We have two navies asking for the same thing, and I want the first machines on their ships within the year. They need a battery-powered handler for small hangars. It picks up a helicopter's nose or tail wheel and moves the aircraft, with one sailor walking alongside and steering. The lifted wheel is a twin, 560 to 650 mm in diameter and 400 to 450 mm wide over the pair. It puts up to 3,200 kg on us and has to come at least 100 mm clear of the deck. The aircraft weigh up to 12 tonnes. The deck is wet non-skid that can lean 4 degrees, and we must pull up that slope and hold on it. If the sailor lets go, it stops by itself.

On the flat I want at least 4 km/h, and half an hour of towing per charge. Keep to 48 V and a 5 kW drive. Ships give us 115 or 230 V single-phase. Parked, it must fit in 4 m by 2 m. The front two metres go under the fuselage, so keep them below 700 mm. It has to turn inside a 7 m circle and weigh no more than 2.3 tonnes. It needs four lashing points good for 20 kN each. With a flat battery the crew must still be able to set the aircraft down and push the handler away. Expect salt, oil, and boots on every flat surface.

We'll build about 12 a year. It's a premium product, so sound beats cheap, but there's no money for production dies. Our shop does steel fabrication, machining and sand casting. Two limits: a whole welded frame won't go on our machines, and once a part is hardened we can only grind it.

---

**Where the weight goes**

The 3,200 kg on the lifted wheel is 31.4 kN. If I hang it ahead of a normal front axle, the tyre's radius, my own wheel's radius and a gap add up to about 625 mm. That is 19.6 kN m trying to tip the machine. So I straddle the aircraft's wheel with two side arms and put a drive wheel outside each. The load then sits only about 200 mm ahead of the drive axis and tips with 6.3 kN m. The battery's 288 kg, 1,440 mm behind that axis, answers 4.1 kN m of it alone. That settles lead-acid cells: lithium would save mass that I want there.

Pulling 12 t plus a 1.9 t handler up 4 degrees takes 9.5 kN, and rolling at 2% adds 2.7 kN, so 12.2 kN in all. Driving the steered rear wheel would be simpler, but it carries less than the handler's own 18.6 kN and would need a friction coefficient above 0.65. The front wheels get 34 kN from the load alone, which brings the need down to 0.36 before the handler's own weight helps.

On a level deck each front wheel carries at most (34 + 18.6)/2 = 26.3 kN, or 2,680 kg, on a tyre rated for 3,300 kg. The stub axle's tightest place is the shoulder of its 60 mm bearing seat, 170 mm from the tyre's middle: 26.3 kN × 170 mm / 21,200 mm³ = 211 MPa before the notch. So the shoulder has a 2 mm root radius, and the flange 8 mm. The notch, braking and a leaning deck come on top, and the total has still to be set against the steel's fatigue strength before release.

**Driving wheels that have no axle between them**

The aircraft's wheel occupies the place of a front axle. Two motors, one in each arm, would avoid that, but they need two controllers kept in step. I put one 5 kW motor and a limited-slip axle 618 mm behind the wheels, and a duplex 16B chain in each arm. The ratio is 2.5 × 5.3 × 3 = 39.75. At 2,100 rpm that gives 5.0 km/h on 500 mm tyres. The motor's 100 N m peak gives 100 × 39.75 × 0.92 / 0.25 m = 14.6 kN, less a little in the chains. Its rated 22.7 N m gives 3.3 kN, enough for level towing; the slope is short-time work.

The spring-applied brake holds 100 N m at the motor, or 15.9 kN at the deck. Each chain then pulls 12.6 kN. The small sprocket overhangs its bearing by 90 mm, so the half shaft's 45 mm seat sees 127 MPa in bending. It turns under load, so its 1 mm root needs the same fatigue sum. A cover screwed to spacers closes each arm into a box, which shields the chain and stiffens the arm.

The single rear wheel steers 70 degrees each way. At that lock the turning centre lies 874 mm from the middle, just beyond the inner tyre's middle at 815 mm, so both driven wheels still roll the same way.

**Holding and lifting the tyre**

A platform under the tyre would need a winch or ramp, and length that I don't have. Two jaws close on the tyre's sides instead. Each turns on one pin and finds its own angle. The clamp rams give 9.2 kN m an arm, about 20.9 kN at each closed jaw. On flat faces, 15.7 kN a side would need friction of 0.75, which I can't count on. So the faces lean in below the tyre's bulge and curve round it at heel and toe, with 6 mm of oil-proof nitrile bonded on. There is no ledge underneath. This is the biggest open question in the design. A slip would drop the aircraft, so each jaw needs ledges at heel and toe that reach under the tyre, and the entry width must then be checked again. Their shape has to be worked out first: 180 mm from its middle, a 650 mm tyre is 54 mm above the deck before it sags, and the jaw's sole is at 42 mm, which leaves 12 mm for a ledge. The model below has neither the ledges nor the wheel brakes that I ask for further on, and I hold its release for these two, the kerb sum and the other points that I leave open.

Arms and jaws hang on a 127 mm cross tube that turns through 21 degrees. The load needs 31.4 kN × 0.62 m = 19.5 kN m. Pushing rams would need a crank below the tube, but the 243 mm lever is longer than the tube's 205 mm height above the deck. So two 80/45 rams pull on cranks above it. At 175 bar they give 27.8 kN m at their shortest lever, which leaves 8.3 kN m for the cradle's weight and friction. The tube's 12.7 mm wall sees about 41 MPa in torsion beside the cranks. Each arm's pin runs in two bronze bushes 60 mm long, which bear 33 MPa from the lift alone.

Load-holding valves keep the cradle up if a hose fails. A proximity switch lets the jaws open only near the bottom of the lift.

**What the shop can make twelve times**

The body is cut and welded plate, mostly S355. As it won't go on a machine, the steering box is welded and bored first and then built in. The arm covers are drilled and reamed in place with their spacers, and shims take up what welding leaves at the axle and the cradle.

Arms and jaws are sand-cast 42CrMo4, milled, then quenched and tempered; only their bores are ground afterwards. Axle housing, hubs and wheels are ductile iron castings. The front fairings are sand-cast aluminium with 8 mm walls, and the lids are vacuum-formed ASA over ribs that pass a boot's load to the steel. None of this needs a steel die.

**Gas, leads and hoses**

The cells sit in two side bays, walled off from motor and contactors. A fan in each bay blows charging gas out through vents in the lid. A sealed interlock board feeds brake, contactors and valves, and the stop buttons drop it out. The tiller's grip has a dead-man switch. A gas spring returns a released tiller upright, where a second switch also stops the drive.

The clamp rams move with the cradle, so their 12 mm hoses hang in slack loops with 70 mm bends, against 40 mm allowed, and are clamped behind the bulkhead.

**Putting it together**

The order is chassis, then axle and motor, cradle and rams, chains and wheels, steering, electrics and hoses, then the cells, with lids and fairings last. For service the centre lid swings up 100 degrees on gas springs, the side lids slide off by hand, and a plug in each arm cover reaches the chain adjuster.

**Check against the brief**

- **Lift, 3,200 kg:** met at the rams, but a safe hold is missed until the jaws have their ledges. Grip on a real tyre is to be tested, and the structure is to be proof-lifted at 125%.
- **Tyre sizes:** the open toes leave about 650 mm for a 450 mm twin, or 580 mm if both jaws have swung inward, so entry is met without the ledges. Fit of the faces is to be tested.
- **Clearance, 100 mm:** met, with about 220 mm at the middle of the jaws, if the tyre doesn't slip.
- **Slope:** met for force, 14.6 kN against 12.2, and 15.9 held against 9.5. The climb takes 83 N m from the motor, 3.7 times its rating, and how long it stands that isn't shown: I need its short-time rating and the navies' longest climb. Wet grip is to be tested.
- **Speed:** met, 5.0 km/h.
- **Half an hour:** met; 123 A takes 62 of 210 Ah, and lead-acid cells still give over half their rating at that current.
- **48 V, 5 kW, ship's supply:** met; the charger takes 96 to 260 V.
- **Parking:** met without the wheel brakes, 1.78 m wide and about 3.5 m long with the tiller up. The brakes may add 0.22 m to the width at most, which is to be checked.
- **Front height:** met, 625 mm over the tallest screw.
- **Turning circle:** met, about 6 m with the tiller down.
- **Mass:** estimated at 1,900 kg, to be weighed.
- **Lashing:** the rings are rated 25 kN; the plates behind them are to be pull-tested.
- **Flat battery:** the centre lid hinges at the front and can't swing up under a fuselage, so the crew works from the rear wall. It has a hand pump, two push rods that reach the valves' hand overrides for lowering and opening, and a lever with a cable to the motor brake, which closes again when the lever is let go. All are to be tried with a load on. The rod for opening bypasses the cradle's proximity switch, so it is locked until its knob is turned, and is for use only with the tyre on the deck. The rod for lowering has the same lock and knob, 46 mm away, and a mix-up could drop the aircraft. Lettering beside each isn't in the model yet and wouldn't be enough, so this stays open until the opening rod has a lock that only the lowered cradle frees. The wheel brakes will need their releases there too.
- **Stops when released:** provided by the dead-man switch and spring brake while both chains are whole, but missed after a chain breaks, until the wheel brakes are in; stopping distance is to be tested.
- **One sailor steering:** the effort at the tiller is to be tested.
- **Salt, oil and boots:** to be tested, with a step on each lid between its ribs.
- **Cost:** not costed.
- **On the ships within the year:** not shown; it needs a dated plan that includes the changes still open.

There are weak spots, and not all of them can stay. The only brake works through the differential and chains, so a broken chain leaves little holding. Each drive wheel therefore needs its own spring-applied brake, which may cost width. To stop a rolling aircraft on the slope, and not only hold it, the pair must match the motor brake's 15.9 kN, so each needs 15.9 kN × 0.25 m / 2 = 2.0 kN m. The tyres stay on by press fit alone, so each wheel is turned to its measured tyre band. One wheel striking a kerb at speed is not yet cleared for the arms, or for the stub axles, which already see 211 MPa. That blow must be worked out with an aircraft lifted, and whichever falls short made stronger. The lift also turns the clamp hoses slightly about their own line. Twisted hoses burst early, so each has a swivel at its elbow that turns under pressure, and I'll watch them on the first machine.

design.py (build123d, millimetres) builds the pieces and their assembly, and ends with product, the parts list, where each made piece names the folder of its shop programs. Its other words: bodies: what moves as one, the first standing still; joins: how the copies of a body hold; joints: a tree, each at 0 in the pose drawn; stops: copies that meet at the end of a range; loops: pins that close a linkage; couples: gears, screws, belts and cables; rolls: how it runs on the floor; cables: drawn only; order: each copy with the way it comes from, and how far; show: about six seconds of the product at work; along: threaded on before the wire is fixed; carries: the load of its use; yearly: how many are made in a year; spec: the ratings, loads, sizes and flows of such a product; drives: what moves each axis; tools: tool points with their payload. Part 1 of 6:

FILE: design.py
"""Shipboard helicopter handler: a three-wheeled battery tug that clamps, lifts and tows an aircraft's wheel.

x across (left is -x), y from the jaws to the tiller, z up; the origin lies on the deck under the drive wheels' axis.
"""

from functools import cache
from math import acos, atan2, cos, degrees, hypot, pi, radians, sin, tan

from build123d import *


SIDES = (-1, 1)

# Plate gauges
T1_8, T3_16, T1_4, T5_16, T3_8, T1_2, T5_8, T3_4 = 3.04, 4.76, 6.35, 7.94, 9.53, 12.7, 15.88, 19.05

# Threads and fits
PITCH = {4: 0.7, 5: 0.8, 6: 1, 8: 1.25, 10: 1.5, 12: 1.75, 16: 2, 18: 1, 20: 1.5, 22: 1.5, 30: 2, 52: 2, 60: 2}  # fine from M18 on
CORE = {4: 3.3, 5: 4.2, 6: 5, 8: 6.8, 10: 8.5, 12: 10.2, 16: 14, 18: 17, 20: 18.5, 22: 20.5}
CLEAR = {4: 4.5, 5: 5.5, 6: 6.6, 8: 9, 10: 11, 12: 13.5, 16: 17.5}
SUNK = {6: 13.5, 8: 18}  # countersinks for ISO 10642
RUN, KEYED, PILOT, SNUG = 0.1, 0.07, 0.05, 0.02  # off a running shaft, off a keyed and clamped one, off a spigot, in a ball bearing's seats
TIGHT, HEAVY_PRESS, CUP_PRESS = 0.07, 0.09, 0.06  # interference of a small bush, of a large bush or a tyre, of a taper bearing's cup
BUSH_PLAY = 0.16  # off a pin that runs in pressed bushes: room for their closing in, and for its zinc
WELD_GAP, LUG_PLAY, TRIM_PLAY = 0.2, 0.2, 0.1  # round a welded spigot, in lugs that are welded on singly, under a trimmed rim
EDGE_BREAK = 0.3  # on the cut edges that a hand meets
GASKET, AXLE_SHIM, CAGE_SHIM, PINION_SHIM, CRADLE_SHIM, POST_SHIM, RETAINER_SHIM, PIN_SHIM = 0.5, 1.52, 0.76, 0.76, 3.04, 1.52, 3.04, 3  # the shims are nominal, and are chosen on assembly

# Axes
WHEEL_D, WHEEL_Z = 500, 250
AXLE_Y, AXLE_Z, DIFF_X = 618, 344, -25
LIFT_Y, LIFT_Z, LIFT_RANGE = 420, 205, 21
ARM_X, ARM_Y, ARM_RANGE = 320, 322, 29
JAW_X, JAW_Y, JAW_OUT, JAW_BACK, JAW_POSE = 468, -100, 24, 8, -3.5
KING_Y, STEER_RANGE = 2400, 70  # the lock at which one motor still turns it
REAR_D, REAR_Z = 480, 240
TILLER_Z, TILLER_LEAN, TILLER_RANGE = 830, 18, 62
HINGE_Y, HINGE_Z, LID_RANGE = 738, 510, 100

# Body
BODY_X, BODY_Z, SEAM_Z = 835, 145, 474
BULK_Y, REAR_Y, TAIL_Y = 780, 2100, 2400
FLOOR_Z, BAY_Y, BACK_Y = BODY_Z + T5_16, BULK_Y + T5_8, REAR_Y + T3_8
BEAM_X, BEAM_TOP, BEAM_HOLE_D, BEAM_HOLE_Z = 440, 470, 170, 340
BEAM_HOLES = [920 + 340 * k for k in range(4)]
HORNS, HORN = (880, 1130, 1365, 1560), (40, 70)  # on each beam, under the centre lid's frame: places, width at top and foot
WALL_TOP, LOUVRE_Y, LOUVRES, WALL_HOLE, WALL_HOLE_D = 475, 1980, (230, 285), (1430, 218), 10
CELL_WALL_X, GUSSET_X, GUSSET_Y = 525, 680, 910  # the battery wall and the gusset that back each side arm
CELL_GLANDS, FAN_LEAD = ((1970, 355), (1995, 320)), (2010, 370)  # the leads' ways through a battery wall
FAN, FAN_SPAN = (120, 38), 105
SILL_W, LID_SEAL, LID_SEAL_X, LID_SEAL_SQUEEZE = 32, (20, 10), 508, 3  # a ledge along each battery wall, with the seal on which the side lid stands
CORNER_RING_AT, CORNER_RING_Z, CORNER_DOUBLER_W = 85, 225, 100  # along the slant of a corner
RING_PLATE, DATA_PLATE, DATA_PLATE_Z = (100, 85), (170, 36, 1.52), 625
CORNER_R, CORNER_Y, CORNER_X = 90, 2190, 650
CHEEK_X, BOX_Y0, BOX_Y1, BOX_Z0, BOX_Z1, BOX_LIP, BOX_R = 300, 2300, 2495, 590, 680, 70, 12
NOSE_HOLE_D, DRAIN_X, DRAIN_D = 166, 510, 20
BAY_DRAINS = [(x, y) for x in (560, 805) for y in (900, 2060)]  # in the corners of each battery bay
SOLE_HOLDS, CHEEK_HOLDS = [(370, 2220), (650, 2220)], [(2160, 190), (2300, 400)]  # holes that screw a corner sole and a steering cheek to the mill's table
OIL_HOLE_D = 40  # in the floor, under the gear case's drain plug
WINDOW_X, WINDOW_Z, WINDOW, WINDOW_R = 350, 330, (86, 90), 10
LAMP_X, LAMP_Z, LAMP, LAMP_SPAN, LAMP_BEZEL = 210, 380, (112, 92, 24), 86, (7, 21)
LEAD_D = 10  # a hole for a lead, with its grommet

# Side arms, which are the chain cases
CASE_X, CASE_OUT, CASE_NOSE, CASE_Z0, CASE_Z1, CASE_R, CASE_KNEE = 520, 655, -210, 68, 455, 85, 540
CASE_IN, COVER_OUT = CASE_X + T3_4, CASE_OUT + T3_8
SPACER_D, ROOT_SPACER_D, ROOT_SPACER_ROWS = 25.4, 31.75, (190, 300, 410)
SPACER_ROWS = {"top": (-90, 70, 235, 400, 590), "nose": (180, 330), "sole": (-110, 150, 350, 500), "rise": 120}  # along each straight of the band
CASE_SCREW, SPACER_REAM = (16, 20, 18), 12  # ISO 7379: diameter and length of the shoulder that takes the cover's shear, length of the thread; its seat in a spacer
COVER_RING, COVER_DOUBLER = (317, 435), (130, 150)
CASE_DRAIN, CASE_DRAIN_D = (40, 84), 12
SLIPPER_ALONG, SLIPPER_D, SLIPPER_THROW, SLIPPER_L, SLIPPER_SUNK = 240, 80, 22, 103, 40
SLIPPER_HEAD_D, TOMMY_D, TOMMY_DEEP, TOMMY_AT = 25, 10, 20, (14, 26)
SLIPPER_STEP, SLIPPER_HOLES, INSPECTION_D = 40, 3, 120  # the slipper moves in from hole to hole as the chain wears; the way to it
PAD_Y, PAD_Z, PAD, PAD_T = -80, 255, (140, 240), 4
AXLE_PASS_D, HUB_PASS_D = 89, 250

# Pod fairings
POD_IN, POD_OUT, POD_NOSE_OUT, POD_Z0, POD_Z1, POD_WALL = 514, 892, 868, 145, 600, 8
POD_NOSE, POD_CREASE, POD_BROW, POD_TAIL = -402, (-298, 520), -50, 777
POD_STEPS, POD_HEEL_R = ((555, 525), (670, 470)), 90
ARCH_R, NOTCH_X, NOTCH_V, SLOT_X = 292, 692, ((125, 600), (235, 478), (400, 600)), 748
POST_X, POST_D, POST_SHIM_D = (554, 620), 31.75, 27
POST_ROWS = {"long": ((435, 500), POD_Z1), "middle": ((-22,), 585), "short": ((-112,), 563)}  # places along y, height of the seat
POD_SPOT_D = 50  # the spot face under each head

# Lids
LID_X, LID_Y0, LID_Y1, LID_Z, LID_WALL, LID_DRAFT = 499, 765, 2120, 535, 5, 3
HUMP_Z, HUMP_FOOT, HUMP_TOP = 635, ((235, 1690), (472, 2010)), ((205, 1760), (445, 2084))
SIDE_LID_X0, SIDE_LID_X1, SIDE_LID_Y0, SIDE_LID_RIM = 503, 844, 783, CASE_Z1
SIDE_LID_FRONT, SIDE_LID_REAR, SIDE_LID_KNEE, SIDE_LID_DROP = 516, 578, 610, 22  # it rises toward the rear, and falls toward the centre lid
CORNER_Z = SIDE_LID_RIM - T1_4
STRAP_X, STRAP_W, STRAP_END = 445, 88, 1680
STRAP_HOLES = [(-20, 838), (20, 838), (0, 1005), (0, 1210), (0, 1415), (0, 1620)]
KNUCKLE_D, HINGE_EYE, LUG_GAP = 50, 21, 52
RIB, RIB_WALL, RIB_R, RIBS, BACKING_W = 25.4, 3.175, 4, [860 + 195 * k for k in range(5)], 58  # square tubes under the centre lid
RIB_SCREWS = [(115, RIBS[3]), (145, RIBS[3])]
BACKING_Z = LID_Z - LID_WALL - T1_4
TREAD = [(25, 1780), (195, 1780), (420, 2085), (420, 2105), (25, 2105)]
TREAD_SCREWS = [(45, 1800), (185, 1800), (45, 2070), (380, 2070)]
LATCH_AT, LATCH_KEEPER_Z, LATCH_KEEPER_SPAN = (660, 2152), 525, 28
LID_TAB = (529, 818)  # on the rear wall, between a side lid's corners
VENT_D, VENTS = 25, [(557 + 32 * k, z) for z in (490, 522) for k in range(3)]  # with the gap under the outer skirt, twice the louvres' area; the fan's air takes the cells' hydrogen out here
SIDE_RIBS, SIDE_RIB_PLAY = {letter: 975 + 190 * k for k, letter in enumerate("ABCDEF")}, 0.5  # across each side lid; their gap over the walls
GAS_WAYS, GAS_WAY_D = (660, 770), 24  # notches that lead the hydrogen aft through the ribs
STAY_FOOT, STAY_HEAD = (880, 225), (1290, 495)  # the gas springs' studs on the beams and under the lid; their lever shrinks with the lid's own as it opens
STAY_SPRING, STAY_STROKE, STAY_SPARE = (10, 23, 8), 400, 25  # rod, tube and stud; the stroke that is left with the lid shut
KEEPER, KEEPER_R, KEEPER_DROP, KEEPER_HOLE = (50, 70, 145), 6, 125, 13  # width, flange and leg; its hole, below the lid
KEEPER_RAMP = (35, 30)  # length and angle of the foot that pushes the catch back
KEEPER_X, KEEPER_Y, LID_PEG_D, LID_PEG_L = 720, 817, 11.11, 38  # at the front of a side lid

# Pins: diameter, grip, head diameter; in a welded fork the grip takes in a pack of shim rings. Circlips to DIN 471: groove diameter, groove width, thickness
RAM_PIN, HINGE_PIN, CLAMP_PIN, JAW_PIN, ARM_PIN, WHEEL_PIN = (35, 90.5 + PIN_SHIM, 44), (25, 90.6 + PIN_SHIM, 34), (25, 73.4, 34), (40, 136.4, 50), (45, 226.4, 53), (40, 202.2 + PIN_SHIM, 50)
CIRCLIP = {25: (23.9, 1.3, 1.2), 35: (33, 1.6, 1.5), 40: (37.5, 1.85, 1.75), 45: (42.5, 1.85, 1.75)}
PIN_HEAD, PIN_TIP = 6, 7
BUSH_D, BUSH_L, BUSH_RIM = 48, 34, 2.8
PIVOT_BUSH_D, PIVOT_BUSH_L, GREASE_GROOVE = 50, 60, (100, 5, 1)  # an arm's bushes bear 45 MPa at the rated lift; length, width and depth of the groove in its pin that feeds both
NIPPLE_WELL, NIPPLE_TAP, GREASE_D = (20, 11), 10, 4  # an M8 grease nipple lies sunk in a pin's end; the cross hole
DIMPLE, PIN_SCREW_L, ARM_LOCK_Z, JAW_LOCK_Z = (9, 5.5), 20, 302, 74  # a set screw in a dimple keeps each bushed pin from turning

# Cradle
TUBE_D, TUBE_WALL, TUBE_X = 127, 12.7, 478
JOURNAL_D, JOURNAL_X, CRADLE_BUSH_D, DOWEL = 80, 484, 92, (16, 40)
JOURNAL_PLAY, CRADLE_FLOAT = 0.25, 0.4  # room for the bush closing in, and for what welding draws
HOUSING_X, HOUSING_FACE, HOUSING_D, HOUSING_PCD, HOUSING_T = 488, CASE_X - CRADLE_SHIM, 210, 170, 16
BUSH_GROOVE = (6, 1.5)  # leads the grease round a cradle bush to its four holes
RAM_X, RAM_BASE, RAM_EYE = 445, (738, 435), (260, 455)
RAM_L = hypot(RAM_BASE[0] - RAM_EYE[0], RAM_BASE[1] - RAM_EYE[1])
RAM_D, RAM_BORE, RAM_ROD, RAM_BARREL, RAM_PORTS = 96, 80, 45, (44, 316), (125, 250)
CRANK_L = hypot(LIFT_Y - RAM_EYE[0], RAM_EYE[1] - LIFT_Z)
CRANK_LEAN = degrees(atan2(LIFT_Y - RAM_EYE[0], RAM_EYE[1] - LIFT_Z))
CRANK_HUB, CRANK_TIP, CRANK_NECK, CRANK_FORK, CRANK_SLOT, CRANK_THROAT = 82, 40, 54, 90, 53, 72
CRANK_LOBE = (97, -14, 5)  # reach, lower and upper edge of the lobe that faces the cradle switch while the cradle is down
LIMIT_SWITCH, LIMIT_GAP = (18, 60), 1.2  # thread and length of a proximity switch; from its face to the steel that it senses
CRADLE_SWITCH_X, SWITCH_TAB_Y, SWITCH_TAB_W = 455, 542, 32
BLOCK_T, BLOCK_H, BLOCK_NOSE = 76.2, 152, 40
ARM_TOP_HOLES = [(330, 260), (384, 272)]
BOSS_D, BOSS_H, SPOT_D, ARM_SPOT_D, SPOT_DEEP = 64, 3, 56, 62, 2  # machined pads inside the forks of arm and jaw, and their spot faces
ARM_Z0, ARM_Z1, ARM_GAP, ARM_WEB, ARM_FRONT, ARM_BACK = 86, 320, 158, 264, 228, 365
TAIL_X, TAIL_PIN_Y, ANCHOR_X, ANCHOR_W, ANCHOR_T = 315, 553, 27, 101.6, 38
ARM_HOLD, ARM_HOLD_D = (JAW_X, -20), 9  # a hole that bolts the arm to the mill's table
TAIL_T, TAIL_RAMP = 37, (452, 496)  # the tail steps up behind the cross tube, between these y when the arm is closed
CLAMP_Z, CLAMP_D, CLAMP_BORE, CLAMP_ROD, CLAMP_STROKE = 140, 82, 70, 35, 115
CLAMP_VALVE_H, CLAMP_ELBOWS = 64, ((115, 40), (182, 15))  # above the ram's axis; along the ram, and how far each elbow is turned aft
HOSE, HOSE_PITCH, HOSE_LEVELS = 12, 20, (WINDOW_Z + 20, WINDOW_Z - 20)  # compact hose SAE 100R17, bore 6, 210 bar, ordered for bends of R 40; in a window, the lift ram's pair lies over the clamp ram's
LOOP_R, LOOP_START = 70, 30  # the bends of a clamp hose, and its first corner beyond the ferrule
HOSE_LOOPS = (((345, 615, 215), (395, 670, 290)), ((410, 580, 235), (435, 660, 305)))  # corners of the inner and the outer hose's slack loop under the axle, which takes up lift and arm swing
HOSE_CLAMP, HOSE_COVER, HOSE_SQUEEZE = (36, 30, 13.2), (34, 30, 3), 0.6  # DIN 3015-3, size 1: one half, the cover plate, and how far the halves close on the hoses
HOSE_BRACKET, HOSE_BRACKET_L = 50.8, 50  # the legs and the length of the angle under that clamp
EYE_Z0, EYE_Z1, EYE_R, EYE_STEP, EYE_PLAY, TAIL_END = 92, 168, 38, 42, 3, 26
EYE_RUN_OUT, EYE_ROOT_R = -56, 9.525
BEAK_L, BEAK_FLANK, BEAK_ANGLE, BEAK_TIP = 100, 25, 30, 6  # reaches from the eye into the jaw's fork, where its flank stops the toe from turning out
JAW_Z0, JAW_Z1, JAW_LUG, JAW_WALLS, LINER_T = 60, 200, 29, (36, 23, 14), 6  # the wall at each of the three heights below
JAW_CURVES = {  # the face that meets the tyre, heel to toe, at three heights
    30: [(225, 20), (315, 8), (354, -28), (378, -100), (392, -190), (392, -270), (368, -335), (300, -392)],
    160: [(215, 60), (316, 50), (370, 8), (400, -80), (424, -185), (440, -295), (418, -385), (325, -432)],
    275: [(205, 80), (298, 74), (342, 34), (352, -50), (350, -160), (356, -280), (352, -375), (300, -425)],
}
JAW_SOLE, JAW_TOE_TOP, JAW_HEEL_TOP, JAW_CORNER = 42, 168, 262, (462, -412)
JAW_HEEL_END, JAW_TOE_END = ((268, 0), (238, 300)), ((316, 0), (400, 300))  # the slanted ends of shell and lining, seen from the front
HUB_RELIEF = [(25, 280), (-30, 128, 110), (-225, 125, 50), (-295, 230), (-295, 280)]  # wall and lining dip where the wheel's hub and rim lie
RELIEF_BACK = [(385, 0), (460, -300)]  # seen from above: the upright face of the steel in that dip, behind the lining

# Bearings: bore, outside, width
SEAL, SHAFT_SEAL = (75, 110, 12), (45, 62, 8)  # DIN 3760
HUB_BEARING, CAGE_BEARING, PINION_BEARING, BALL_BEARING = (60, 110, 29.75), (50, 80, 20), (40, 80, 19.75), (40, 80, 18)
SHAFT_BEARING = (45, 85, 19)  # a 6209, on whose seat a half shaft bears the pull of its overhung sprocket
HUB_FILLET, SHAFT_FILLET = 2, 1  # the largest that the bores of a 32212 and of a 6209 clear
PINION_CONE, PINION_CUP = 18, 16  # the widths B and C of a 30208
KEY, LONG_KEY, KEY_DEEP, KEYWAY_TO, SHAFT_D = (12, 8, 36), 80, 5, 23.3, 40  # DIN 6885
NUT_T, WASHER_T, THREAD_RELIEF, RELIEF_D = 14, 6, 4, 56.8
HUB_NUT_T, TAB_T, TAB_SLOT = 11, 1.5, (10, 3.5, 22)  # KM 12 and MB 12; width, depth and length of the slot for its tab

# Final drive, duplex chain 16B-2
CHAIN_PITCH, ROLLER_D, SMALL_TEETH, LARGE_TEETH, ROW_W = 25.4, 15.88, 13, 39, 15.6
SPROCKET_X, SPROCKET_W, SPROCKET_HUB, SPROCKET_HUB_D = 585, 47.5, 42, 68
STUB_PILOT, STUB_FLANGE, STUB_PCD, STUB_T, STUB_D, STUB_END = 70, 150, 118, 16, SEAL[0], 838
STUB_FILLET = 8  # between a stub axle and its flange
HUB_X0, HUB_X1, HUB_FLANGE, HUB_PCD, HUB_PILOT, HUB_FACE = 620, 833, 244, 205, 150, 815
HUB_SEATS = (645, 790)  # where the two bearings start
SPROCKET_WEB, SPROCKET_RECESS, CAP_FLOOR = 18, 250, 26

# Wheels
RIM_D, TYRE_W, TYRE_X, WEB_T, DISC_X, DISC_D, DISC_T, DISC_PCD = 380, 130, 750, 20, 886, 376, 1.9, 84
WEB_BOSS_D, WEB_RELIEF, TYRE_BAND = 250, 2, 6
REAR_RIM_D, REAR_HUB_W, FORK_GAP, CROWN_Z = 300, 120, 170, 495
REAR_BORE, REAR_SPOKE = 70, (56, 8, 13)  # the hub's radius, half the web, the rim's wall

# Axle, from the middle of its housing
DIFF_D, DIFF_HALF, DIFF_FRONT, DIFF_MOUTH, DIFF_PCD, DIFF_NOSE, DIFF_NOSE_D = 280, 145, -72, 224, 248, 227, 150
DIFF_BOSS_D, DIFF_SIDE_BORE, FLANGE_PCD, FLANGE_T = 144, 96, 118, 14
COVER_D, COVER_T, COVER_PLAY, DOME_D, DOME_H = 270, 12, 0.2, 196, 52
O_RING, O_RING_AT, O_RING_GROOVE = (91, 3), 134, (91.3, 4)  # bore and cord; where its groove starts; the groove's floor and width
AXLE_TUBE_D, AXLE_TUBE_WALL, END_FLANGE_L = 69.85, 6.35, 50
TUBE_SEAM_X, TUBE_SEAM = 338, (2, 0.5)
COLLAR, RETAINER, RETAINER_FLOAT = (56, 14), (76, 136, 8), 0.1  # hold a half shaft in its bearing, and that in the axle
SHAFT_SHOULDER_D, JOURNAL_TAPER, JOURNAL_PASS = 52, 30, 48  # between bearing and sprocket; the length of the cone that leads up to the seal, and the bore round it
CAGE_SEAT, PINION_SEAT, CUP_SHOULDER_D, NOSE_PCD = 84, 122, 74, 116
SPLINE = (1.5, 24, 25)  # module, teeth, pressure angle
SPLINE_NECK = (32, 18, 12)  # diameter, length, blend
SPLINE_X, SPLINE_L, SPLINE_PLAY = 24, 40, 0.1
BEVEL_RATIO = 5.3
OIL_PLUG, DRAIN_AT, GEAR_DRAIN_AT, FILLER_AT = (20, 14), (0, DIFF_D / 2, 10), (0, 105, 45), (0, -105, 45)  # M20 x 1.5; under the housing, under the gear case and on top of it
AXLE_FILLER_AT, FILLER_BOSS = (0, -149, 22), (36, 60, 18)  # the boss on top of the housing: its diameter at top and foot, its height
LEVEL_DIP = 13  # degrees below the axis; the level plug holds the oil at 315, over the lip of the pinion's bearings and under the shafts' seals

# Input gear and motor
MODULE, GEAR_TEETH, PINION_TEETH, BACKLASH = 3, 50, 20, 0.2
GEAR_CENTRES = MODULE * (GEAR_TEETH + PINION_TEETH) / 2
GEAR_CASE_Y, GEAR_CASE_L, GEAR_CASE_BACK, GEAR_CASE_R = AXLE_Y + DIFF_NOSE + GASKET, 77, 12, (106, 66)
GEAR_L, GEAR_W, PINION_W, PINION_HUB, PINION_HUB_D = 59, 30, 34, 16, 50
MOTOR_X, MOTOR_Y, MOTOR_D, MOTOR_L, MOTOR_PCD, MOTOR_PILOT, MOTOR_SHAFT = DIFF_X + GEAR_CENTRES, GEAR_CASE_Y + GEAR_CASE_L + T1_2 + 2 * GASKET, 190, 390, 215, 80, 28
MOTOR_FLANGE_D, MOTOR_FLANGE_T, BRAKE_L, BRAKE_PCD = 250, 12, 70, 160
GEAR_AT = DIFF_NOSE - 4  # where the input gear starts, inside the housing's nose
CUP_SEAT, CUP_END = PINION_SEAT + PINION_BEARING[2] - PINION_CUP, GEAR_AT - PINION_BEARING[2] + PINION_CUP  # the gear case's spigot clamps the pinion's cups between these
GEAR_SPIGOT = DIFF_NOSE + GASKET - CUP_END
GEAR_CASE_HOLES = [(-95, 0), *[(x, s * y) for x, y in ((-50, 81), (40, 86), (140, 42)) for s in SIDES]]

# Steering and tiller
KING_HOUSING_D, KING_Z0, KING_Z1, KING_SEATS = 140, 534, 687, (548, 655)
HEAD_Z0, HEAD_SEAT, HEAD_Z1, HEAD_TOP, HEAD_D, HEAD_GAP = 690, 700, 712, 750, 150, 65
FELT = (112, 138, 4)  # squeezed to 3 under the steering head
STOP_D, STOP_REACH, PEG_REACH, PEG_D, PEG_L, PEG_HOLE = 19.05, 92, 110, 25.4, 42, 25.5
PLUNGER_R, PLUNGER_D, PLUNGER_HOLE, QUADRANT_R = 70, 12, 12.7, 82
BALANCE_FOOT, BALANCE_HEAD = (105, -120), (-10, 52)  # the tiller's gas spring: on a cheek, and behind and along a bar
BALANCE_SPRING, BALANCE_STROKE, BALANCE_SPARE = (14, 28, 10), 60, 3  # rod, tube and stud; the stroke that is left with the tiller up
HEEL_R, HEEL_SWITCH, DRIVE_ZONE = 55, (45, 248), (12, 50)  # a bar's heel covers the middle of the tiller switch, at this radius and angle, while the tiller is lowered so far, and clears its whole face on both stops
BAR_W, BAR_L, TILLER_D, TILLER_WALL, TILLER_FROM, TILLER_TO = 50, 450, 44.45, 3.175, 300, 1470
TILLER_BOLT = 420  # across the fork's tips and the tube
CONTROL_W, CONTROL_FROM, CONTROL_TO, CONTROL_SWITCHES = 69.85, 1120, 1420, (1230, 1290)
CONTROL_STOP, CONTROL_GLAND, GUARD_D, GRIP_L = 1365, 1165, 12.7, 140
CONTROL_MIDDLE, CONTROL_WINDOW = (CONTROL_SWITCHES[0] + CONTROL_STOP) / 2, (168, 32)  # the switches are wired on their plate, and go in through this slot
SWITCH_PLATE, SWITCH_SCREWS = (56, 204), [(s * 22, k * 93) for s in SIDES for k in (-1, 0, 1)]
SWITCH_GASKET = (1.52, 1.3)  # as cut, and squeezed
CABLE_D, CABLE_TIES = 12, (580, 860)
GRIP_LEAD, GRIP_SCREW = 1390, 20  # the way from the grip into the control box; its screw, from the tube's end

# Battery
CELL, CELL_POLES, BANK_X, BANK_Y, CELL_ROWS = (110, 158, 289.5), 40, 665, 1440, 6
TRAY_H, TRAY_R, TRAY_SHORT, TIE_SPAN = 70, 4, 20, 1010

# Electrics and hydraulics: middle, size and screw spacing of each unit
PANEL_X, PANEL_Y, PANEL = -270, 1500, (300, 1120)
PANEL_Z = FLOOR_Z + T3_8
PANEL_UNITS = {
    "controller": ((-270, 1110), (180, 230, 80), (160, 210)),
    "fuse": ((-355, 1520), (50, 130, 45), (0, 110)),
    "main contactor": ((-345, 1320), (80, 130, 110), (0, 110)),
    "pump contactor": ((-195, 1320), (80, 130, 110), (0, 110)),
    "converter": ((-215, 1520), (110, 190, 55), (0, 170)),
    "fuse block": ((-270, 1680), (120, 100, 45), (0, 80)),
}
BOARD_AT, BOARD, BOARD_SPAN, BOARD_LIFT = (-270, 1890), (160, 100, 1.6), (148, 88), 14
BOARD_PLUGS = {  # middle, the way to its gland, the gland's place along that wall, and the leads that it takes
    "supply": ((-58, -40), -90, -66, ("supply", "return")),
    "coils": ((-28, -40), -90, -28, ("main coil", "pump coil")),
    "brake": ((1, -40), -90, 10, ("brake",)),
    "valves": ((40, -40), -90, 48, ("raise", "lower", "close", "open")),
    "lamps": ((70, -19), 0, -19, ("left lamp", "right lamp")),
    "controller": ((70, 18), 0, 19, ("controller",)),
    "key": ((-53, 40), 90, -58, ("key", "cradle switch")),
    "stops": ((-20, 40), 90, -20, ("left stop", "right stop", "socket")),
    "tiller": ((26, 40), 90, 26, ("tiller",)),
}
THIN, INSERT_PCD = 4.5, 8  # leads that share a gland, each in its own hole of the seal
BOARD_BOX, BOARD_BOX_WALL, BOARD_BOX_SPAN, BOARD_LID_SPAN, BOARD_LID_T, ENTRY_Z = (220, 160, 82), 4, (244, 100), (200, 140), 6, 62
CHARGER_AT, CHARGER, CHARGER_SPAN = (325, 1210), (190, 340, 115), (150, 316)
PACK_AT, PACK_SPAN, PACK_H = (145, 1830), (60, 250), 120
PUMP_X, PUMP_Z, PUMP_SPAN, PUMP_PIVOT, PUMP_FLANGE, PUMP_RANGE = -385, 565, 96, (190, 50), 10, 30
PUMP_LEAN = 5

# The control panel, in the open end of the hump
DASH, DASH_Z, DASH_WINDOW, DASH_SPAN = (610, 102), 571, (560, 72), (586, 72)
SWITCH_NECK, DIAL_NECK, NECK_PLAY, NECK_KEY = 22, 52, 0.5, (3.2, 12.9)  # the usual cut-outs, 22.5 with the keyway of IEC 60947-5-1, and 52.5
PANEL_PORTS = {"isolator": (-210, DIAL_NECK), "key": (-70, SWITCH_NECK), "gauge": (70, DIAL_NECK), "indicator": (210, DIAL_NECK)}
SOCKET_AT = (180, 475)  # in the rear wall, where the charging plug passes under the steering box
STOP_AT, STOP_HOLE_D, STOP_PLATE_D, STOP_PCD, STOP_LEAD = (500, 2270), 40, 78, 60, (345, 400)  # a stop button stands on top of each corner; its lead's way through the rear wall
GLAND_AT, EARTH_AT, CATCH_AT = (-110, 495), (260, 490), (0, HUMP_Z - LID_WALL - KEEPER_DROP)
RELEASE_AT, RELEASE_SPAN, RELEASE_FLANGE = (385, 565), 70, 10  # the hand lever for the motor's brake, on the rear wall
VALVE_RODS = [(PACK_AT[0] + x, FLOOR_Z + PACK_H + 112) for x in (-23, 23)]  # through the rear wall, in line with the solenoids for lowering and opening


# ---------------------------------------------------------------- sketches and tools that many pieces use

def outline(*corners):
    """A face through corners (x, y) or (x, y, radius)."""
    if sum(a[0] * b[1] - a[1] * b[0] for a, b in zip(corners, corners[1:] + corners[:1])) < 0:
        corners = corners[::-1]
    with BuildSketch() as sketch:
        Polygon(*[c[:2] for c in corners], align=None)
        for x, y, radius in (c for c in corners if len(c) > 2):
            fillet(sketch.vertices().sort_by_distance((x, y, 0))[0], radius)
    return sketch.sketch.face()


UP, DOWN = (Align.CENTER, Align.CENTER, Align.MIN), (Align.CENTER, Align.CENTER, Align.MAX)


def both_sides(*corners):
    """The corners of a right half, followed by their mirror images."""
    return [*corners, *[(-c[0], *c[1:]) for c in reversed(corners) if c[0]]]


def section(*corners):
    """Half the section of a round piece: corners (radius, z) or (radius, z, chamfer)."""
    points = []
    for k, corner in enumerate(corners):
        here = Vector(corner[:2])
        neighbours = (Vector(corners[k - 1][:2]), Vector(corners[(k + 1) % len(corners)][:2]))
        points += [here + (n - here).normalized() * corner[2] for n in neighbours] if len(corner) > 2 else [here]
    return Plane.XZ * outline(*[(p.X, p.Y) for p in points])


def filleted(half, roots):
    """A half section, with the roots (radius, z, fillet) of its loaded shoulders rounded."""
    for radius, z, size in roots:
        half = half.fillet_2d(size, half.vertices().sort_by_distance((radius, 0, z))[:1])
    return half


def ring_section(bore, outside, z0, z1, edge=0.5):
    return section((bore / 2, z0, edge), (outside / 2, z0, edge), (outside / 2, z1, edge), (bore / 2, z1, edge))


def polar(radius, angle, centre=(0, 0)):
    return centre[0] + radius * cos(radians(angle)), centre[1] + radius * sin(radians(angle))


def swung(point, angle, centre=(0, 0)):
    """A point, turned about a centre."""
    return polar(point[1] - centre[1], angle + 90, polar(point[0] - centre[0], angle, centre))


def bolt_circle(diameter, count, start=0, centre=(0, 0)):
    return [polar(diameter / 2, start + 360 * k / count, centre) for k in range(count)]


def grid(centre, span):
    """Two or four places round a centre."""
    return sorted({(centre[0] + i * span[0] / 2, centre[1] + j * span[1] / 2) for i in SIDES for j in SIDES})


def drill_depth(size, depth):
    return depth + 3 * PITCH[size]


@cache
def tapped(size, depth):
    """A blind tapped hole, down from z = 0."""
    core, floor = CORE[size] / 2, -drill_depth(size, depth)
    with BuildPart() as hole:
        revolve(section((0, 0), (size / 2, 0), (size / 2, -depth), (core, -depth), (core, floor), (0, floor - core * tan(radians(31)))), Axis.Z)
    return hole.part


def band(corners, thickness):
    """The section of a bent strip: its outer face runs through corners (x, y, radius), the metal lies to the left."""
    with BuildLine() as line:
        FilletPolyline(*[c[:2] for c in corners], radius=[c[2] for c in corners[1:-1]])
    with BuildSketch() as sketch:
        make_face(line.wire().offset_2d(thickness, side=Side.LEFT).edges())
    face = sketch.sketch.face()
    return face if face.normal_at().Z > 0 else -face


def gear_outline(module, teeth, pressure=20, backlash=BACKLASH):
    """Involute teeth, the first on +x."""
    pitch = module * teeth / 2
    base, root, tip = pitch * cos(radians(pressure)), pitch - 1.25 * module, pitch + module
    involute = lambda r: tan(acos(base / r)) - acos(base / r)
    half = lambda r: degrees((pi * module / 2 - backlash) / (2 * pitch) + involute(pitch) - involute(max(r, base)))
    start = max(root, base)
    with BuildSketch() as sketch:
        with BuildLine():
            for k in range(teeth):
                at, step = 360 * k / teeth, 360 / teeth
                for way in SIDES:
                    ThreePointArc(*[polar(r, at + way * half(r)) for r in (start, (start + tip) / 2, tip)])
                    if root < start:
                        Line(polar(root, at + way * half(start)), polar(start, at + way * half(start)))
                ThreePointArc(polar(tip, at - half(tip)), polar(tip, at), polar(tip, at + half(tip)))
                ThreePointArc(polar(root, at + half(start)), polar(root, at + step / 2), polar(root, at + step - half(start)))
        make_face()
    return sketch.sketch


def pitch_radius(teeth):
    return CHAIN_PITCH / 2 / sin(pi / teeth)


def tip_radius(teeth):
    return round(pitch_radius(teeth) + 5)


def shroud_radius(teeth):
    return round(pitch_radius(teeth) - 15)


def tooth_gap(teeth):
    """One gap of a chain wheel, on +x: a seat for the roller between two straight flanks."""
    seat, flank, reach = 8.1, 34 - 90 / teeth, 16
    corner = pitch_radius(teeth) - seat / sin(radians(flank))
    far = pitch_radius(teeth) + reach * 0.6
    return outline((corner, 0, seat), (far, (far - corner) * tan(radians(flank))), (far, -(far - corner) * tan(radians(flank))))


def keyway(width=KEY[0], to=KEYWAY_TO):
    """A hub's keyway, toward +x."""
    return outline((0, -width / 2), (to, -width / 2), (to, width / 2), (0, width / 2))


def cut_out(neck):
    """The hole for a panel device; a switch's has a keyway toward +x."""
    with BuildSketch() as hole:
        Circle((neck + NECK_PLAY) / 2)
        if neck == SWITCH_NECK:
            add(keyway(*NECK_KEY))
    return hole.sketch


# ---------------------------------------------------------------- fairings and lids

def pod_body(inset):
    """The right pod, less inset all round; it runs on below the rim."""
    low, far = POD_Z0 - 40, POD_TAIL + 80
    side = outline((POD_NOSE, low), (POD_NOSE + 6, 335, 380), (*POD_CREASE, 70), (POD_BROW, POD_Z1, 200), (far, POD_Z1), (far, low))
    steps = [(POD_STEPS[0][0] - 42, POD_Z1 + 50), (POD_STEPS[0][0] - 42, POD_Z1 + 1), (POD_STEPS[0][0] - 8, POD_Z1 - 3, 24), (*POD_STEPS[0], 8), (POD_STEPS[1][0] - 8, POD_STEPS[0][1], 22), (*POD_STEPS[1], 8),
             (POD_TAIL - 4, POD_STEPS[1][1], 22), (POD_TAIL + 2, low - 50), (far + 50, low - 50), (far + 50, POD_Z1 + 50)]
    notch = outline((NOTCH_V[0][0] - 60, POD_Z1 + 2), (*NOTCH_V[0][:1], POD_Z1 - 14, 90), (*NOTCH_V[1], 20), (NOTCH_V[2][0] + 27, POD_Z1 + 20), (NOTCH_V[0][0] - 60, POD_Z1 + 20))
    with BuildPart() as pod:
        with BuildSketch(Plane.XY.offset(low - 10)):
            with BuildLine():
                ThreePointArc((POD_NOSE_OUT - inset, POD_NOSE - 30), (POD_OUT - inset, 200), (POD_OUT - 10 - inset, far + 30))
                Polyline((POD_OUT - 10 - inset, far + 30), (POD_IN - 4 + inset, far + 30), (POD_IN - 4 + inset, POD_NOSE - 30), (POD_NOSE_OUT - inset, POD_NOSE - 30))
            make_face()
        extrude(amount=POD_Z1, taper=1)
        extrude(Plane.YZ * grown(side, -inset), POD_OUT + 50, mode=Mode.INTERSECT)
        rim = [e for e in pod.edges() if e.bounding_box().size.X < 60 and e.center().Z > low + 20 and e.center().Y < far - 20]
        fillet([e for e in rim if e.center().X > NOTCH_X], 40 - inset)
        rim = [e for e in pod.edges() if e.bounding_box().max.X < POD_IN + 30 and e.center().Z > low + 20 and e.center().Y < far - 20]
        fillet(rim, 24 - inset)
        extrude(Plane.YZ.offset(POD_IN - 40) * grown(outline(*steps), inset), POD_OUT, mode=Mode.SUBTRACT)
        plan = outline((POD_IN - 50, POD_NOSE - 50), (POD_OUT + 12, POD_NOSE - 50), (POD_OUT + 12, POD_TAIL + 12, 110), (POD_IN - 50, POD_TAIL + 12))
        extrude(grown(plan, -inset), POD_Z1 + 50, taper=1.2, mode=Mode.INTERSECT)
        extrude(Plane.YZ.offset(NOTCH_X - inset) * grown(notch, inset), POD_OUT, mode=Mode.SUBTRACT)
        for (rows, seat), y0, y1, x1 in ((POST_ROWS["middle"], -75, 24, 660), (POST_ROWS["short"], -200, -68, 652)):
            recess = outline((POD_IN - 40, y0), (x1, y0, 14), (x1, y1, 14), (POD_IN - 40, y1))
            extrude(Pos(0, 0, seat - inset) * grown(recess, inset), 60, mode=Mode.SUBTRACT)
        rebate = outline((640, 150, 14), (NOTCH_X + 20, 150), (NOTCH_X + 20, 385), (640, 385, 14))
        extrude(Pos(0, 0, POD_Z1 - 16 - inset) * grown(rebate, inset), 60, mode=Mode.SUBTRACT)
    return pod.part


def grown(face, by):
    return Face(face.outer_wire().offset_2d(by, kind=Kind.INTERSECTION)) if by else face


def post_places(row):
    return [(x, y) for y in POST_ROWS[row][0] for x in POST_X]


@cache
def pod_casting():
    """An aluminium casting."""
    with BuildPart() as pod:
        add(pod_body(0))
        add(pod_body(POD_WALL), mode=Mode.SUBTRACT)
        skirt = outline((POD_NOSE - 50, POD_Z0), (POD_TAIL + 10, POD_Z0, POD_HEEL_R), (POD_TAIL + 10, POD_Z1 + 50), (POD_NOSE - 50, POD_Z1 + 50))
        extrude(Plane.YZ * skirt, POD_OUT + 50, mode=Mode.INTERSECT)
        with BuildSketch(Plane.YZ.offset(POD_OUT - 110)):  # wheel arch
            with Locations((0, WHEEL_Z)):
                Circle(ARCH_R)
            add(outline((-ARCH_R - 8, POD_Z0 - 10), (-ARCH_R + 1, WHEEL_Z), (ARCH_R - 1, WHEEL_Z), (ARCH_R + 40, POD_Z0 - 10)))
        extrude(amount=150, mode=Mode.SUBTRACT)
        opening = outline((CASE_NOSE - 10, 0), (CASE_NOSE - 10, CASE_Z1 + 7, CASE_R + 5), (BULK_Y + 20, CASE_Z1 + 7), (BULK_Y + 20, 0))
        extrude(Plane.YZ.offset(POD_IN - 20) * opening, COVER_OUT + 45 - POD_IN, mode=Mode.SUBTRACT)
        slot = outline((NOTCH_V[0][0] + 25, POD_Z1 + 10), (NOTCH_V[0][0] + 25, NOTCH_V[1][1] - 10), (NOTCH_V[2][0] - 5, NOTCH_V[1][1] - 10), (NOTCH_V[2][0] - 5, POD_Z1 + 10))
        extrude(Plane.YZ.offset(NOTCH_X - POD_WALL - 2) * slot, SLOT_X - NOTCH_X + POD_WALL + 2, mode=Mode.SUBTRACT)  # for the lashing hook
        with Locations((590, 318, POD_Z1)):
            Cone(30, 34, 5, mode=Mode.SUBTRACT)
    return pod.part


@cache
def make_right_fairing():
    with BuildPart() as fairing:
        add(pod_casting())
        with Locations(*[place for row in POST_ROWS for place in post_places(row)]):
            Hole(CLEAR[16] / 2, 2 * POD_Z1)
        with Locations(*[(x, y, seat) for row, (_, seat) in POST_ROWS.items() for x, y in post_places(row)]):
            Cylinder(POD_SPOT_D / 2, 2 * SPOT_DEEP, mode=Mode.SUBTRACT)
    return fairing.part


def make_left_fairing():
    return mirror(make_right_fairing(), Plane.YZ)


def centre_lid_body(inset, below=0):
    """The centre lid's outside, or with inset its inside; it runs on past the rear edge, and below the rim."""
    far, foot = LID_Y1 + 80, SEAM_Z - below
    flare = below * tan(radians(LID_DRAFT)) - inset
    with BuildPart() as lid:
        extrude(Pos(0, 0, foot) * outline(*both_sides((LID_X + flare, LID_Y0 - flare, 30 + flare), (LID_X + flare, far))), LID_Z - inset - foot, taper=LID_DRAFT)
        fillet(lid.edges().group_by(Axis.Z)[-1].filter_by(lambda e: e.center().Y < far - 20), 20 - inset)
        add(hump_body(inset, far - 30))
    return lid.part


def hump_body(inset, far):
    (x0, y0), (x1, y1) = HUMP_FOOT
    with BuildPart() as hump:
        with Locations((0, (y0 + far) / 2 - 50, LID_Z - 15)):
            Box(2 * x1 + 100, far - y0 + 100, HUMP_Z - inset - LID_Z + 15, align=(Align.CENTER, Align.CENTER, Align.MIN))
        foot, top = ([Vector(x, y, z) for x, y in both_sides(*corners, (corners[1][0], far))] for z, corners in ((LID_Z, HUMP_FOOT), (HUMP_Z, HUMP_TOP)))
        for a, b in ((0, 1), (1, 2), (3, 4), (4, 5), (5, 0)):
            inward = (top[a] - foot[a]).cross(foot[b] - foot[a]).normalized()
            split(bisect_by=Plane(foot[a] + inward * inset, z_dir=inward))
        fillet(hump.edges().filter_by(lambda e: e.center().Z > LID_Z and e.center().Y < far - 1), 18 - inset)
    return hump.part


@cache
def make_centre_lid():
    """Thermoformed ASA."""
    with BuildPart() as lid:
        add(centre_lid_body(0))
        add(centre_lid_body(LID_WALL, 10), mode=Mode.SUBTRACT)
        split(bisect_by=Plane.XZ.offset(-LID_Y1))
        with Locations(*[(s * STRAP_X + x, y) for s in SIDES for x, y in STRAP_HOLES], *RIB_SCREWS):
            Hole(CLEAR[6] / 2, HUMP_Z)
        with Locations(*TREAD_SCREWS):
            Hole(CLEAR[5] / 2, HUMP_Z + 1)
    return lid.part


def make_tread_plate():
    with BuildPart() as plate:
        extrude(outline(*[(x, y, 10) for x, y in TREAD]), T1_8)
        with Locations(*TREAD_SCREWS):
            Hole(CLEAR[5] / 2)
    return plate.part


def side_lid_top(y):
    return SIDE_LID_FRONT + (SIDE_LID_REAR - SIDE_LID_FRONT) * (y - SIDE_LID_Y0) / (LID_Y1 - SIDE_LID_Y0)


def side_lid_body(inset, below=0):
    """The right side lid's outside, or with inset its inside."""
    foot, flare = SIDE_LID_RIM - below, below * tan(radians(LID_DRAFT)) - inset
    x0, x1, y0, y1, radius = SIDE_LID_X0 - flare, SIDE_LID_X1 + flare, SIDE_LID_Y0 - flare, LID_Y1 + flare, 40 + flare
    knee, ridge = Vector(SIDE_LID_KNEE, SIDE_LID_Y0, SIDE_LID_FRONT), Vector(0, LID_Y1 - SIDE_LID_Y0, SIDE_LID_REAR - SIDE_LID_FRONT)
    with BuildPart() as lid:
        extrude(Pos(0, 0, foot) * outline((x0, y0, radius), (x1, y0, radius), (x1, y1, radius), (x0, y1, radius)), SIDE_LID_REAR + 10 - foot, taper=LID_DRAFT)
        for cross_fall in (Vector(1, 0, 0), Vector(SIDE_LID_KNEE - SIDE_LID_X0, 0, SIDE_LID_DROP)):
            down = ridge.cross(cross_fall).normalized()
            split(bisect_by=Plane(knee + down * inset, z_dir=down))
        fillet(lid.edges().filter_by(lambda e: e.length > 500 and abs(e.center().X - SIDE_LID_KNEE) < 10), 120 - inset)
        fillet(lid.edges().filter_by(lambda e: e.bounding_box().min.Z > foot + 20 and (e.length < 500 or abs(e.center().X - SIDE_LID_KNEE) > 60)), 28 - inset)
    return lid.part


KEEPER_WAY, KEEPER_TAP = Vector(0, *polar(1, LID_DRAFT)), 12  # the latch keeper's screws stand square to the lid's rear face
KEEPER_HOLES = [Vector(x, (SIDE_LID_RIM - LATCH_KEEPER_Z) * tan(radians(LID_DRAFT)), 0) for x, _ in grid((0, 0), (LATCH_KEEPER_SPAN, 0))]

LATCH_KEEPER_SCREWS = [hole + Vector(LATCH_AT[0], LID_Y1, LATCH_KEEPER_Z) for hole in KEEPER_HOLES]


@cache
def make_right_side_lid():
    with BuildPart() as lid:
        add(side_lid_body(0))
        add(side_lid_body(LID_WALL, 10), mode=Mode.SUBTRACT)
        with Locations(*[Plane((x, LID_Y1, z), z_dir=(0, 1, 0)) for x, z in VENTS]):
            Hole(VENT_D / 2, 4 * LID_WALL)
        with Locations(*[Plane(hole, z_dir=KEEPER_WAY) for hole in LATCH_KEEPER_SCREWS]):
            Hole(CLEAR[6] / 2, 4 * LID_WALL)
    return lid.part


def make_left_side_lid():
    return mirror(make_right_side_lid(), Plane.YZ)


def side_rib(letter):
    """Bonded under a side lid, whose inside is y = 0; its ends come down on battery wall and side wall when someone steps on the lid"""
    sole, inner, knee = WALL_TOP + SIDE_RIB_PLAY + LID_WALL - side_lid_top(SIDE_RIBS[letter]), CELL_WALL_X - 3, SIDE_LID_KNEE + 1
    with BuildPart() as rib:
        with BuildSketch():
            add(outline((inner, sole), (BODY_X, sole), (BODY_X - 3, 0, 24), (knee, 0, 115), (inner, SIDE_LID_DROP * (inner - knee) / (SIDE_LID_KNEE - SIDE_LID_X0), 12)))
            with Locations(*[(x, 0) for x in GAS_WAYS]):
                Circle(GAS_WAY_D / 2, mode=Mode.SUBTRACT)
        extrude(amount=T1_2)
    return rib.part


def make_side_rib_a():
    return side_rib("A")


def make_side_rib_b():
    return side_rib("B")


def make_side_rib_c():
    return side_rib("C")


def make_side_rib_d():
    return side_rib("D")


def make_side_rib_e():
    return side_rib("E")


def make_side_rib_f():
    return side_rib("F")


# ---------------------------------------------------------------- jaws and their arms

def jaw_room(depth, walls=(0, 0, 0)):
    """All that lies on the tyre's side of a surface, depth and a wall behind the lining's face."""
    sections = []
    for (z, points), wall in zip(JAW_CURVES.items(), walls):
        face = Edge.make_spline([Vector(x, y, z) for x, y in points])
        moved = [face @ (k / 11) + (face % (k / 11)).rotate(Axis.Z, 90) * (depth + wall) for k in range(12)]
        back = [Vector(150 - depth - max(walls), end.Y, z) for end in (moved[-1], moved[0])]
        sections.append(Wire([Edge.make_spline(moved, parameters=list(range(12))), *Wire.make_polygon([moved[-1], *back, moved[0]], close=False).edges()]))
    return Solid.make_loft(sections)


@cache
def jaw_outline():
    """What is kept of the shell: tall at the heel, low at the toe."""
    with BuildPart() as keep:
        side = outline((150, JAW_SOLE), (150, JAW_HEEL_TOP), (-30, JAW_HEEL_TOP), (-312, JAW_TOE_TOP, 60), (-500, JAW_TOE_TOP - 14), (-500, JAW_SOLE))
        extrude(Plane.YZ.offset(200) * side, 350)
        extrude(Plane.XZ.offset(-200) * outline((190, 0), *JAW_HEEL_END, (190, 300)), 380, mode=Mode.SUBTRACT)
        extrude(Plane.XZ.offset(170) * outline((190, 0), *JAW_TOE_END, (190, 300)), 380, mode=Mode.SUBTRACT)
    return keep.part


@cache
def hub_relief():
    with BuildPart() as relief:
        extrude(Plane.YZ.offset(335) * outline(*HUB_RELIEF), 150)
    return relief.part


def beak_flank(along, swivel=0):
    """A point of the face where the arm's beak and the jaw meet, on the arm or on the jaw swivelled out so far."""
    return swung((JAW_X - BEAK_FLANK, JAW_Y - along), BEAK_ANGLE - swivel, (JAW_X, JAW_Y))


def jaw_lug():
    """The rib on the jaw's back, out to a square corner at the toe; its inner nose meets the arm's step when the toe is turned in."""
    reach = EYE_STEP + 6
    meet = degrees(acos(EYE_STEP / reach))
    pin = (JAW_X, JAW_Y)
    outer, inner = polar(reach, 90 - meet - JAW_OUT - 4, pin), polar(reach, 90 + meet + JAW_BACK, pin)
    return outline(outer, polar(EYE_STEP - 3, 62, pin), polar(EYE_STEP - 3, 86, pin), polar(EYE_STEP - 3, 110, pin), inner,
                   (340, inner[1] - 18), (340, JAW_CORNER[1] - 12), (*JAW_CORNER, 6), (outer[0] - 12, -290, 200), (outer[0], -170, 300))


@cache
def jaw_casting(stock=0):
    low, high, front = JAW_Z0 + JAW_LUG - BOSS_H, JAW_Z1 - JAW_LUG + BOSS_H, beak_flank(BEAK_L + 10, JAW_OUT)
    back = [swung((JAW_X - EYE_R - EYE_PLAY, JAW_Y + along), JAW_BACK + 1, (JAW_X, JAW_Y)) for along in (0, 140)]
    with BuildPart() as jaw:
        add(jaw_room(LINER_T, JAW_WALLS))
        add(jaw_outline(), mode=Mode.INTERSECT)
        with BuildPart():
            extrude(Pos(0, 0, JAW_Z0) * jaw_lug(), JAW_Z1 - JAW_Z0)
            side = outline((0, JAW_Z0 - 1), (0, JAW_Z1 + 1), (-200, JAW_Z1 + 1), (-305, JAW_TOE_TOP - 3), (-440, JAW_TOE_TOP - 16), (-440, 100), (-300, 92), (-225, JAW_Z0 - 1))
            extrude(Plane.YZ * side, 600, mode=Mode.INTERSECT)
        with BuildPart(mode=Mode.SUBTRACT):
            add(hub_relief())
            with BuildPart(mode=Mode.SUBTRACT):  # the web that ties the fork to the heel stays, as high as the lug
                extrude(Plane.YZ * side, 600)
                extrude(outline(*RELIEF_BACK, *[(600, y) for _, y in RELIEF_BACK[::-1]]), JAW_Z1, mode=Mode.INTERSECT)
        with BuildSketch(Plane.XY.offset(low)):  # the fork's room for the arm's eye and beak
            add(outline(beak_flank(0, JAW_OUT), (*front, 5), (600, front[1]), (600, back[1][1]), back[1], back[0]))
            with Locations((JAW_X, JAW_Y)):
                Circle(EYE_R + EYE_PLAY)
        extrude(amount=high - low, taper=1, mode=Mode.SUBTRACT)
        for z, way in ((low, UP), (high, DOWN)):
            with Locations((JAW_X, JAW_Y, z)):
                Cylinder(BOSS_D / 2, BOSS_H + stock, align=way)
        add(jaw_room(LINER_T), mode=Mode.SUBTRACT)
    return jaw.part


@cache
def make_right_jaw():
    with BuildPart() as jaw:
        add(jaw_casting())
        with Locations((JAW_X, JAW_Y)):
            Hole(JAW_PIN[0] / 2, 2 * JAW_Z1)
        with Locations(*[(JAW_X, JAW_Y, z) for z in (JAW_Z0, JAW_Z1)]):
            Cylinder(SPOT_D / 2, 2 * SPOT_DEEP, mode=Mode.SUBTRACT)
        with Locations(Plane((JAW_X, JAW_Y, JAW_LOCK_Z), z_dir=(1, 0, 0))):
            Cylinder(8 / 2, 2 * EYE_R, align=UP, mode=Mode.SUBTRACT)
    return jaw.part


def make_left_jaw():
    return mirror(make_right_jaw(), Plane.YZ)


@cache
def make_right_lining():
    """Oil-proof rubber, hot-bonded to the blasted and primed jaw"""
    with BuildPart() as lining:
        add(jaw_room(LINER_T))
        add(jaw_outline(), mode=Mode.INTERSECT)
        add(jaw_room(0), mode=Mode.SUBTRACT)
        add(hub_relief(), mode=Mode.SUBTRACT)
    return lining.part


def make_left_lining():
    return mirror(make_right_lining(), Plane.YZ)


def arm_plan():
    outer, neck = JAW_X + EYE_R + 2, (EYE_R**2 - BEAK_FLANK**2) ** 0.5
    with BuildSketch() as plan:
        add(outline((278, 240, 12), (278, 380, 100), (TAIL_X - 33, TAIL_PIN_Y + TAIL_END, 24), (TAIL_X + 36, TAIL_PIN_Y + TAIL_END, 24), (385, 385, 60), (411, 345, 30), (411, 240, 15),
                    (outer, 160, 45), (outer, beak_flank(BEAK_L)[1], BEAK_TIP), (*beak_flank(BEAK_L), BEAK_TIP), beak_flank(neck), (JAW_X - EYE_R, JAW_Y), (428, 50, 200), (380, 180, 90)))
        with BuildLine():
            RadiusArc((JAW_X - EYE_R, JAW_Y), beak_flank(neck), -EYE_R)
            Line(beak_flank(neck), (JAW_X - EYE_R, JAW_Y))
        make_face()
    return plan.sketch.face()


@cache
def arm_casting(stock=0):
    """The right jaw arm as cast: a fork for the pivot, a tail for the clamp ram, a dog-leg out to the jaw's eye."""
    gap0, gap1, step = LIFT_Z - ARM_GAP / 2 - BOSS_H, LIFT_Z + ARM_GAP / 2 + BOSS_H, JAW_Y + EYE_STEP
    side = outline((-250, ARM_Z0), (-250, EYE_Z1 + stock), (step - stock, EYE_Z1 + stock), (step - 0.7 * stock, JAW_Z1 - 0.12 * stock), (150, 236, 200), (ARM_FRONT - 3, 256, 10), (ARM_FRONT, ARM_Z1, 8),
                   (ARM_BACK - 1, ARM_Z1, 8), (ARM_BACK, gap1), (ARM_WEB, gap1, 6), (ARM_WEB, gap0, 6), (650, gap0), (650, ARM_Z0))
    (foot, crest), low, high = TAIL_RAMP, CLAMP_Z - TAIL_T / 2, CLAMP_Z + TAIL_T / 2
    closed = Pos(ARM_X, ARM_Y) * Rot(0, 0, ARM_RANGE) * Pos(-ARM_X, -ARM_Y) * Plane.YZ.offset(ARM_X).location  # square to the cross tube when the arm is closed
    with BuildPart() as arm:
        extrude(Plane.YZ * side, 600)
        extrude(closed * outline((foot, gap0), (crest, high, 10), (650, high), (650, gap0)), 250, both=True)
        extrude(closed * outline((crest - 2, ARM_Z0 - 1), (crest, low, 3), (700, low), (700, ARM_Z0 - 1)), 300, both=True, mode=Mode.SUBTRACT)
        extrude(Pos(0, 0, ARM_Z0) * arm_plan(), ARM_Z1 - ARM_Z0 + 5, taper=1, mode=Mode.INTERSECT)
        for z, way in ((gap0, UP), (gap1, DOWN)):
            with Locations((ARM_X, ARM_Y, z)):
                Cylinder(BOSS_D / 2, BOSS_H + stock, align=way)
    return arm.part


@cache
def make_right_arm():
    with BuildPart() as arm:
        add(arm_casting())
        with BuildSketch(Plane.YZ):  # the eye's underside
            with Locations((EYE_RUN_OUT - BEAK_L, EYE_Z0 - EYE_ROOT_R)):
                SlotCenterToCenter(2 * BEAK_L, 2 * EYE_ROOT_R)
        extrude(amount=600, mode=Mode.SUBTRACT)
        with Locations((JAW_X, JAW_Y)):
            Hole(BUSH_D / 2, 2 * ARM_Z1)
        with Locations((TAIL_X, TAIL_PIN_Y)):
            Hole(CLAMP_PIN[0] / 2, 2 * ARM_Z1)
        with Locations(ARM_HOLD):
            Hole(ARM_HOLD_D / 2, 2 * ARM_Z1)
        with Locations((ARM_X, ARM_Y, ARM_Z1)):
            CounterBoreHole(ARM_PIN[0] / 2, ARM_PIN[2] / 2 + 1, PIN_HEAD, ARM_Z1)
        with Locations((ARM_X, ARM_Y, ARM_Z0)):
            Cylinder(ARM_SPOT_D / 2, SPOT_DEEP, align=UP, mode=Mode.SUBTRACT)
        with Locations(*[(x, y, ARM_Z1) for x, y in ARM_TOP_HOLES]):  # for lifting eyes
            add(tapped(10, 16), mode=Mode.SUBTRACT)
        with Locations(Plane((ARM_X, ARM_Y, ARM_LOCK_Z), z_dir=(0, 1, 0))):
            Cylinder(8 / 2, ARM_BACK - ARM_Y + 1, align=UP, mode=Mode.SUBTRACT)
    return arm.part


def make_left_arm():
    return mirror(make_right_arm(), Plane.YZ)


# ---------------------------------------------------------------- chassis plates; each is drawn flat, in the plane that it stands in

CORNER_LINE = [(BODY_X, BACK_Y), (BODY_X, CORNER_Y, CORNER_R), (CORNER_X, TAIL_Y, CORNER_R), (CHEEK_X + T3_8, TAIL_Y)]
CASE_LINE = [(BULK_Y, CASE_Z1), (CASE_NOSE, CASE_Z1, CASE_R), (CASE_NOSE, CASE_Z0, CASE_R), (CASE_KNEE, CASE_Z0, CASE_R), (BULK_Y, BODY_Z + 5)]
PANEL_SCREWS = grid((PANEL_X, PANEL_Y), (PANEL[0] - 30, PANEL[1] - 30))
TIE_RODS = [(s * BANK_X, BANK_Y + t * TIE_SPAN / 2) for s in SIDES for t in SIDES]
FLOOR_TAPS = [*PANEL_SCREWS, *grid(CHARGER_AT, CHARGER_SPAN), *grid(PACK_AT, PACK_SPAN)]
LAMP_SCREWS = [place for s in SIDES for place in grid((s * LAMP_X, LAMP_Z), (LAMP_SPAN, 0))]
PUMP_SCREWS = grid((PUMP_X, PUMP_Z), (PUMP_SPAN, 0))
RELEASE_SCREWS = grid(RELEASE_AT, (RELEASE_SPAN, 0))
STUB_SCREWS = bolt_circle(STUB_PCD, 6, 0, (0, WHEEL_Z))
FLANGE_SCREWS = bolt_circle(FLANGE_PCD, 4, 45)
AXLE_SCREWS = bolt_circle(FLANGE_PCD, 4, 45, (AXLE_Y, AXLE_Z))
RETAINER_SCREWS = bolt_circle(FLANGE_PCD, 4, 0, (AXLE_Y, AXLE_Z))
FAN_AT = (LOUVRE_Y, sum(LOUVRES) / 2)
FAN_SCREWS, DASH_SCREWS = grid(FAN_AT, (FAN_SPAN, FAN_SPAN)), grid((0, DASH_Z), DASH_SPAN)
STOP_SCREWS, STOP_LEADS = bolt_circle(STOP_PCD, 3, 90), [(s * STOP_LEAD[0], STOP_LEAD[1]) for s in SIDES]
STOP_TAPS = bolt_circle(STOP_PCD, 3, 90, STOP_AT)
HOUSING_SCREWS, HOUSING_DOWELS = (bolt_circle(HOUSING_PCD, count, start, (LIFT_Y, LIFT_Z)) for count, start in ((4, 45), (2, 0)))

# Each spacer is welded along the band or the bulkhead, so that the screwed-on cover closes the side arm to a box that bears the wheel's torsion.
INSET, CASE_RISE = T1_4 + SPACER_D / 2, degrees(atan2(CASE_LINE[-1][1] - CASE_Z0, BULK_Y - CASE_KNEE))
SPACERS = [*[(y, CASE_Z1 - INSET) for y in SPACER_ROWS["top"]], *[(CASE_NOSE + INSET, z) for z in SPACER_ROWS["nose"]], *[(y, CASE_Z0 + INSET) for y in SPACER_ROWS["sole"]],
           polar(INSET, 90 + CASE_RISE, polar(SPACER_ROWS["rise"], CASE_RISE, (CASE_KNEE, CASE_Z0)))]
ROOT_SPACERS = [(BULK_Y - ROOT_SPACER_D / 2, z) for z in ROOT_SPACER_ROWS]
CASE_SCREWS = [*SPACERS, *ROOT_SPACERS]

CHAIN_CENTRES = hypot(AXLE_Y, AXLE_Z - WHEEL_Z)
CHAIN_SLOPE = degrees(atan2(AXLE_Z - WHEEL_Z, AXLE_Y))
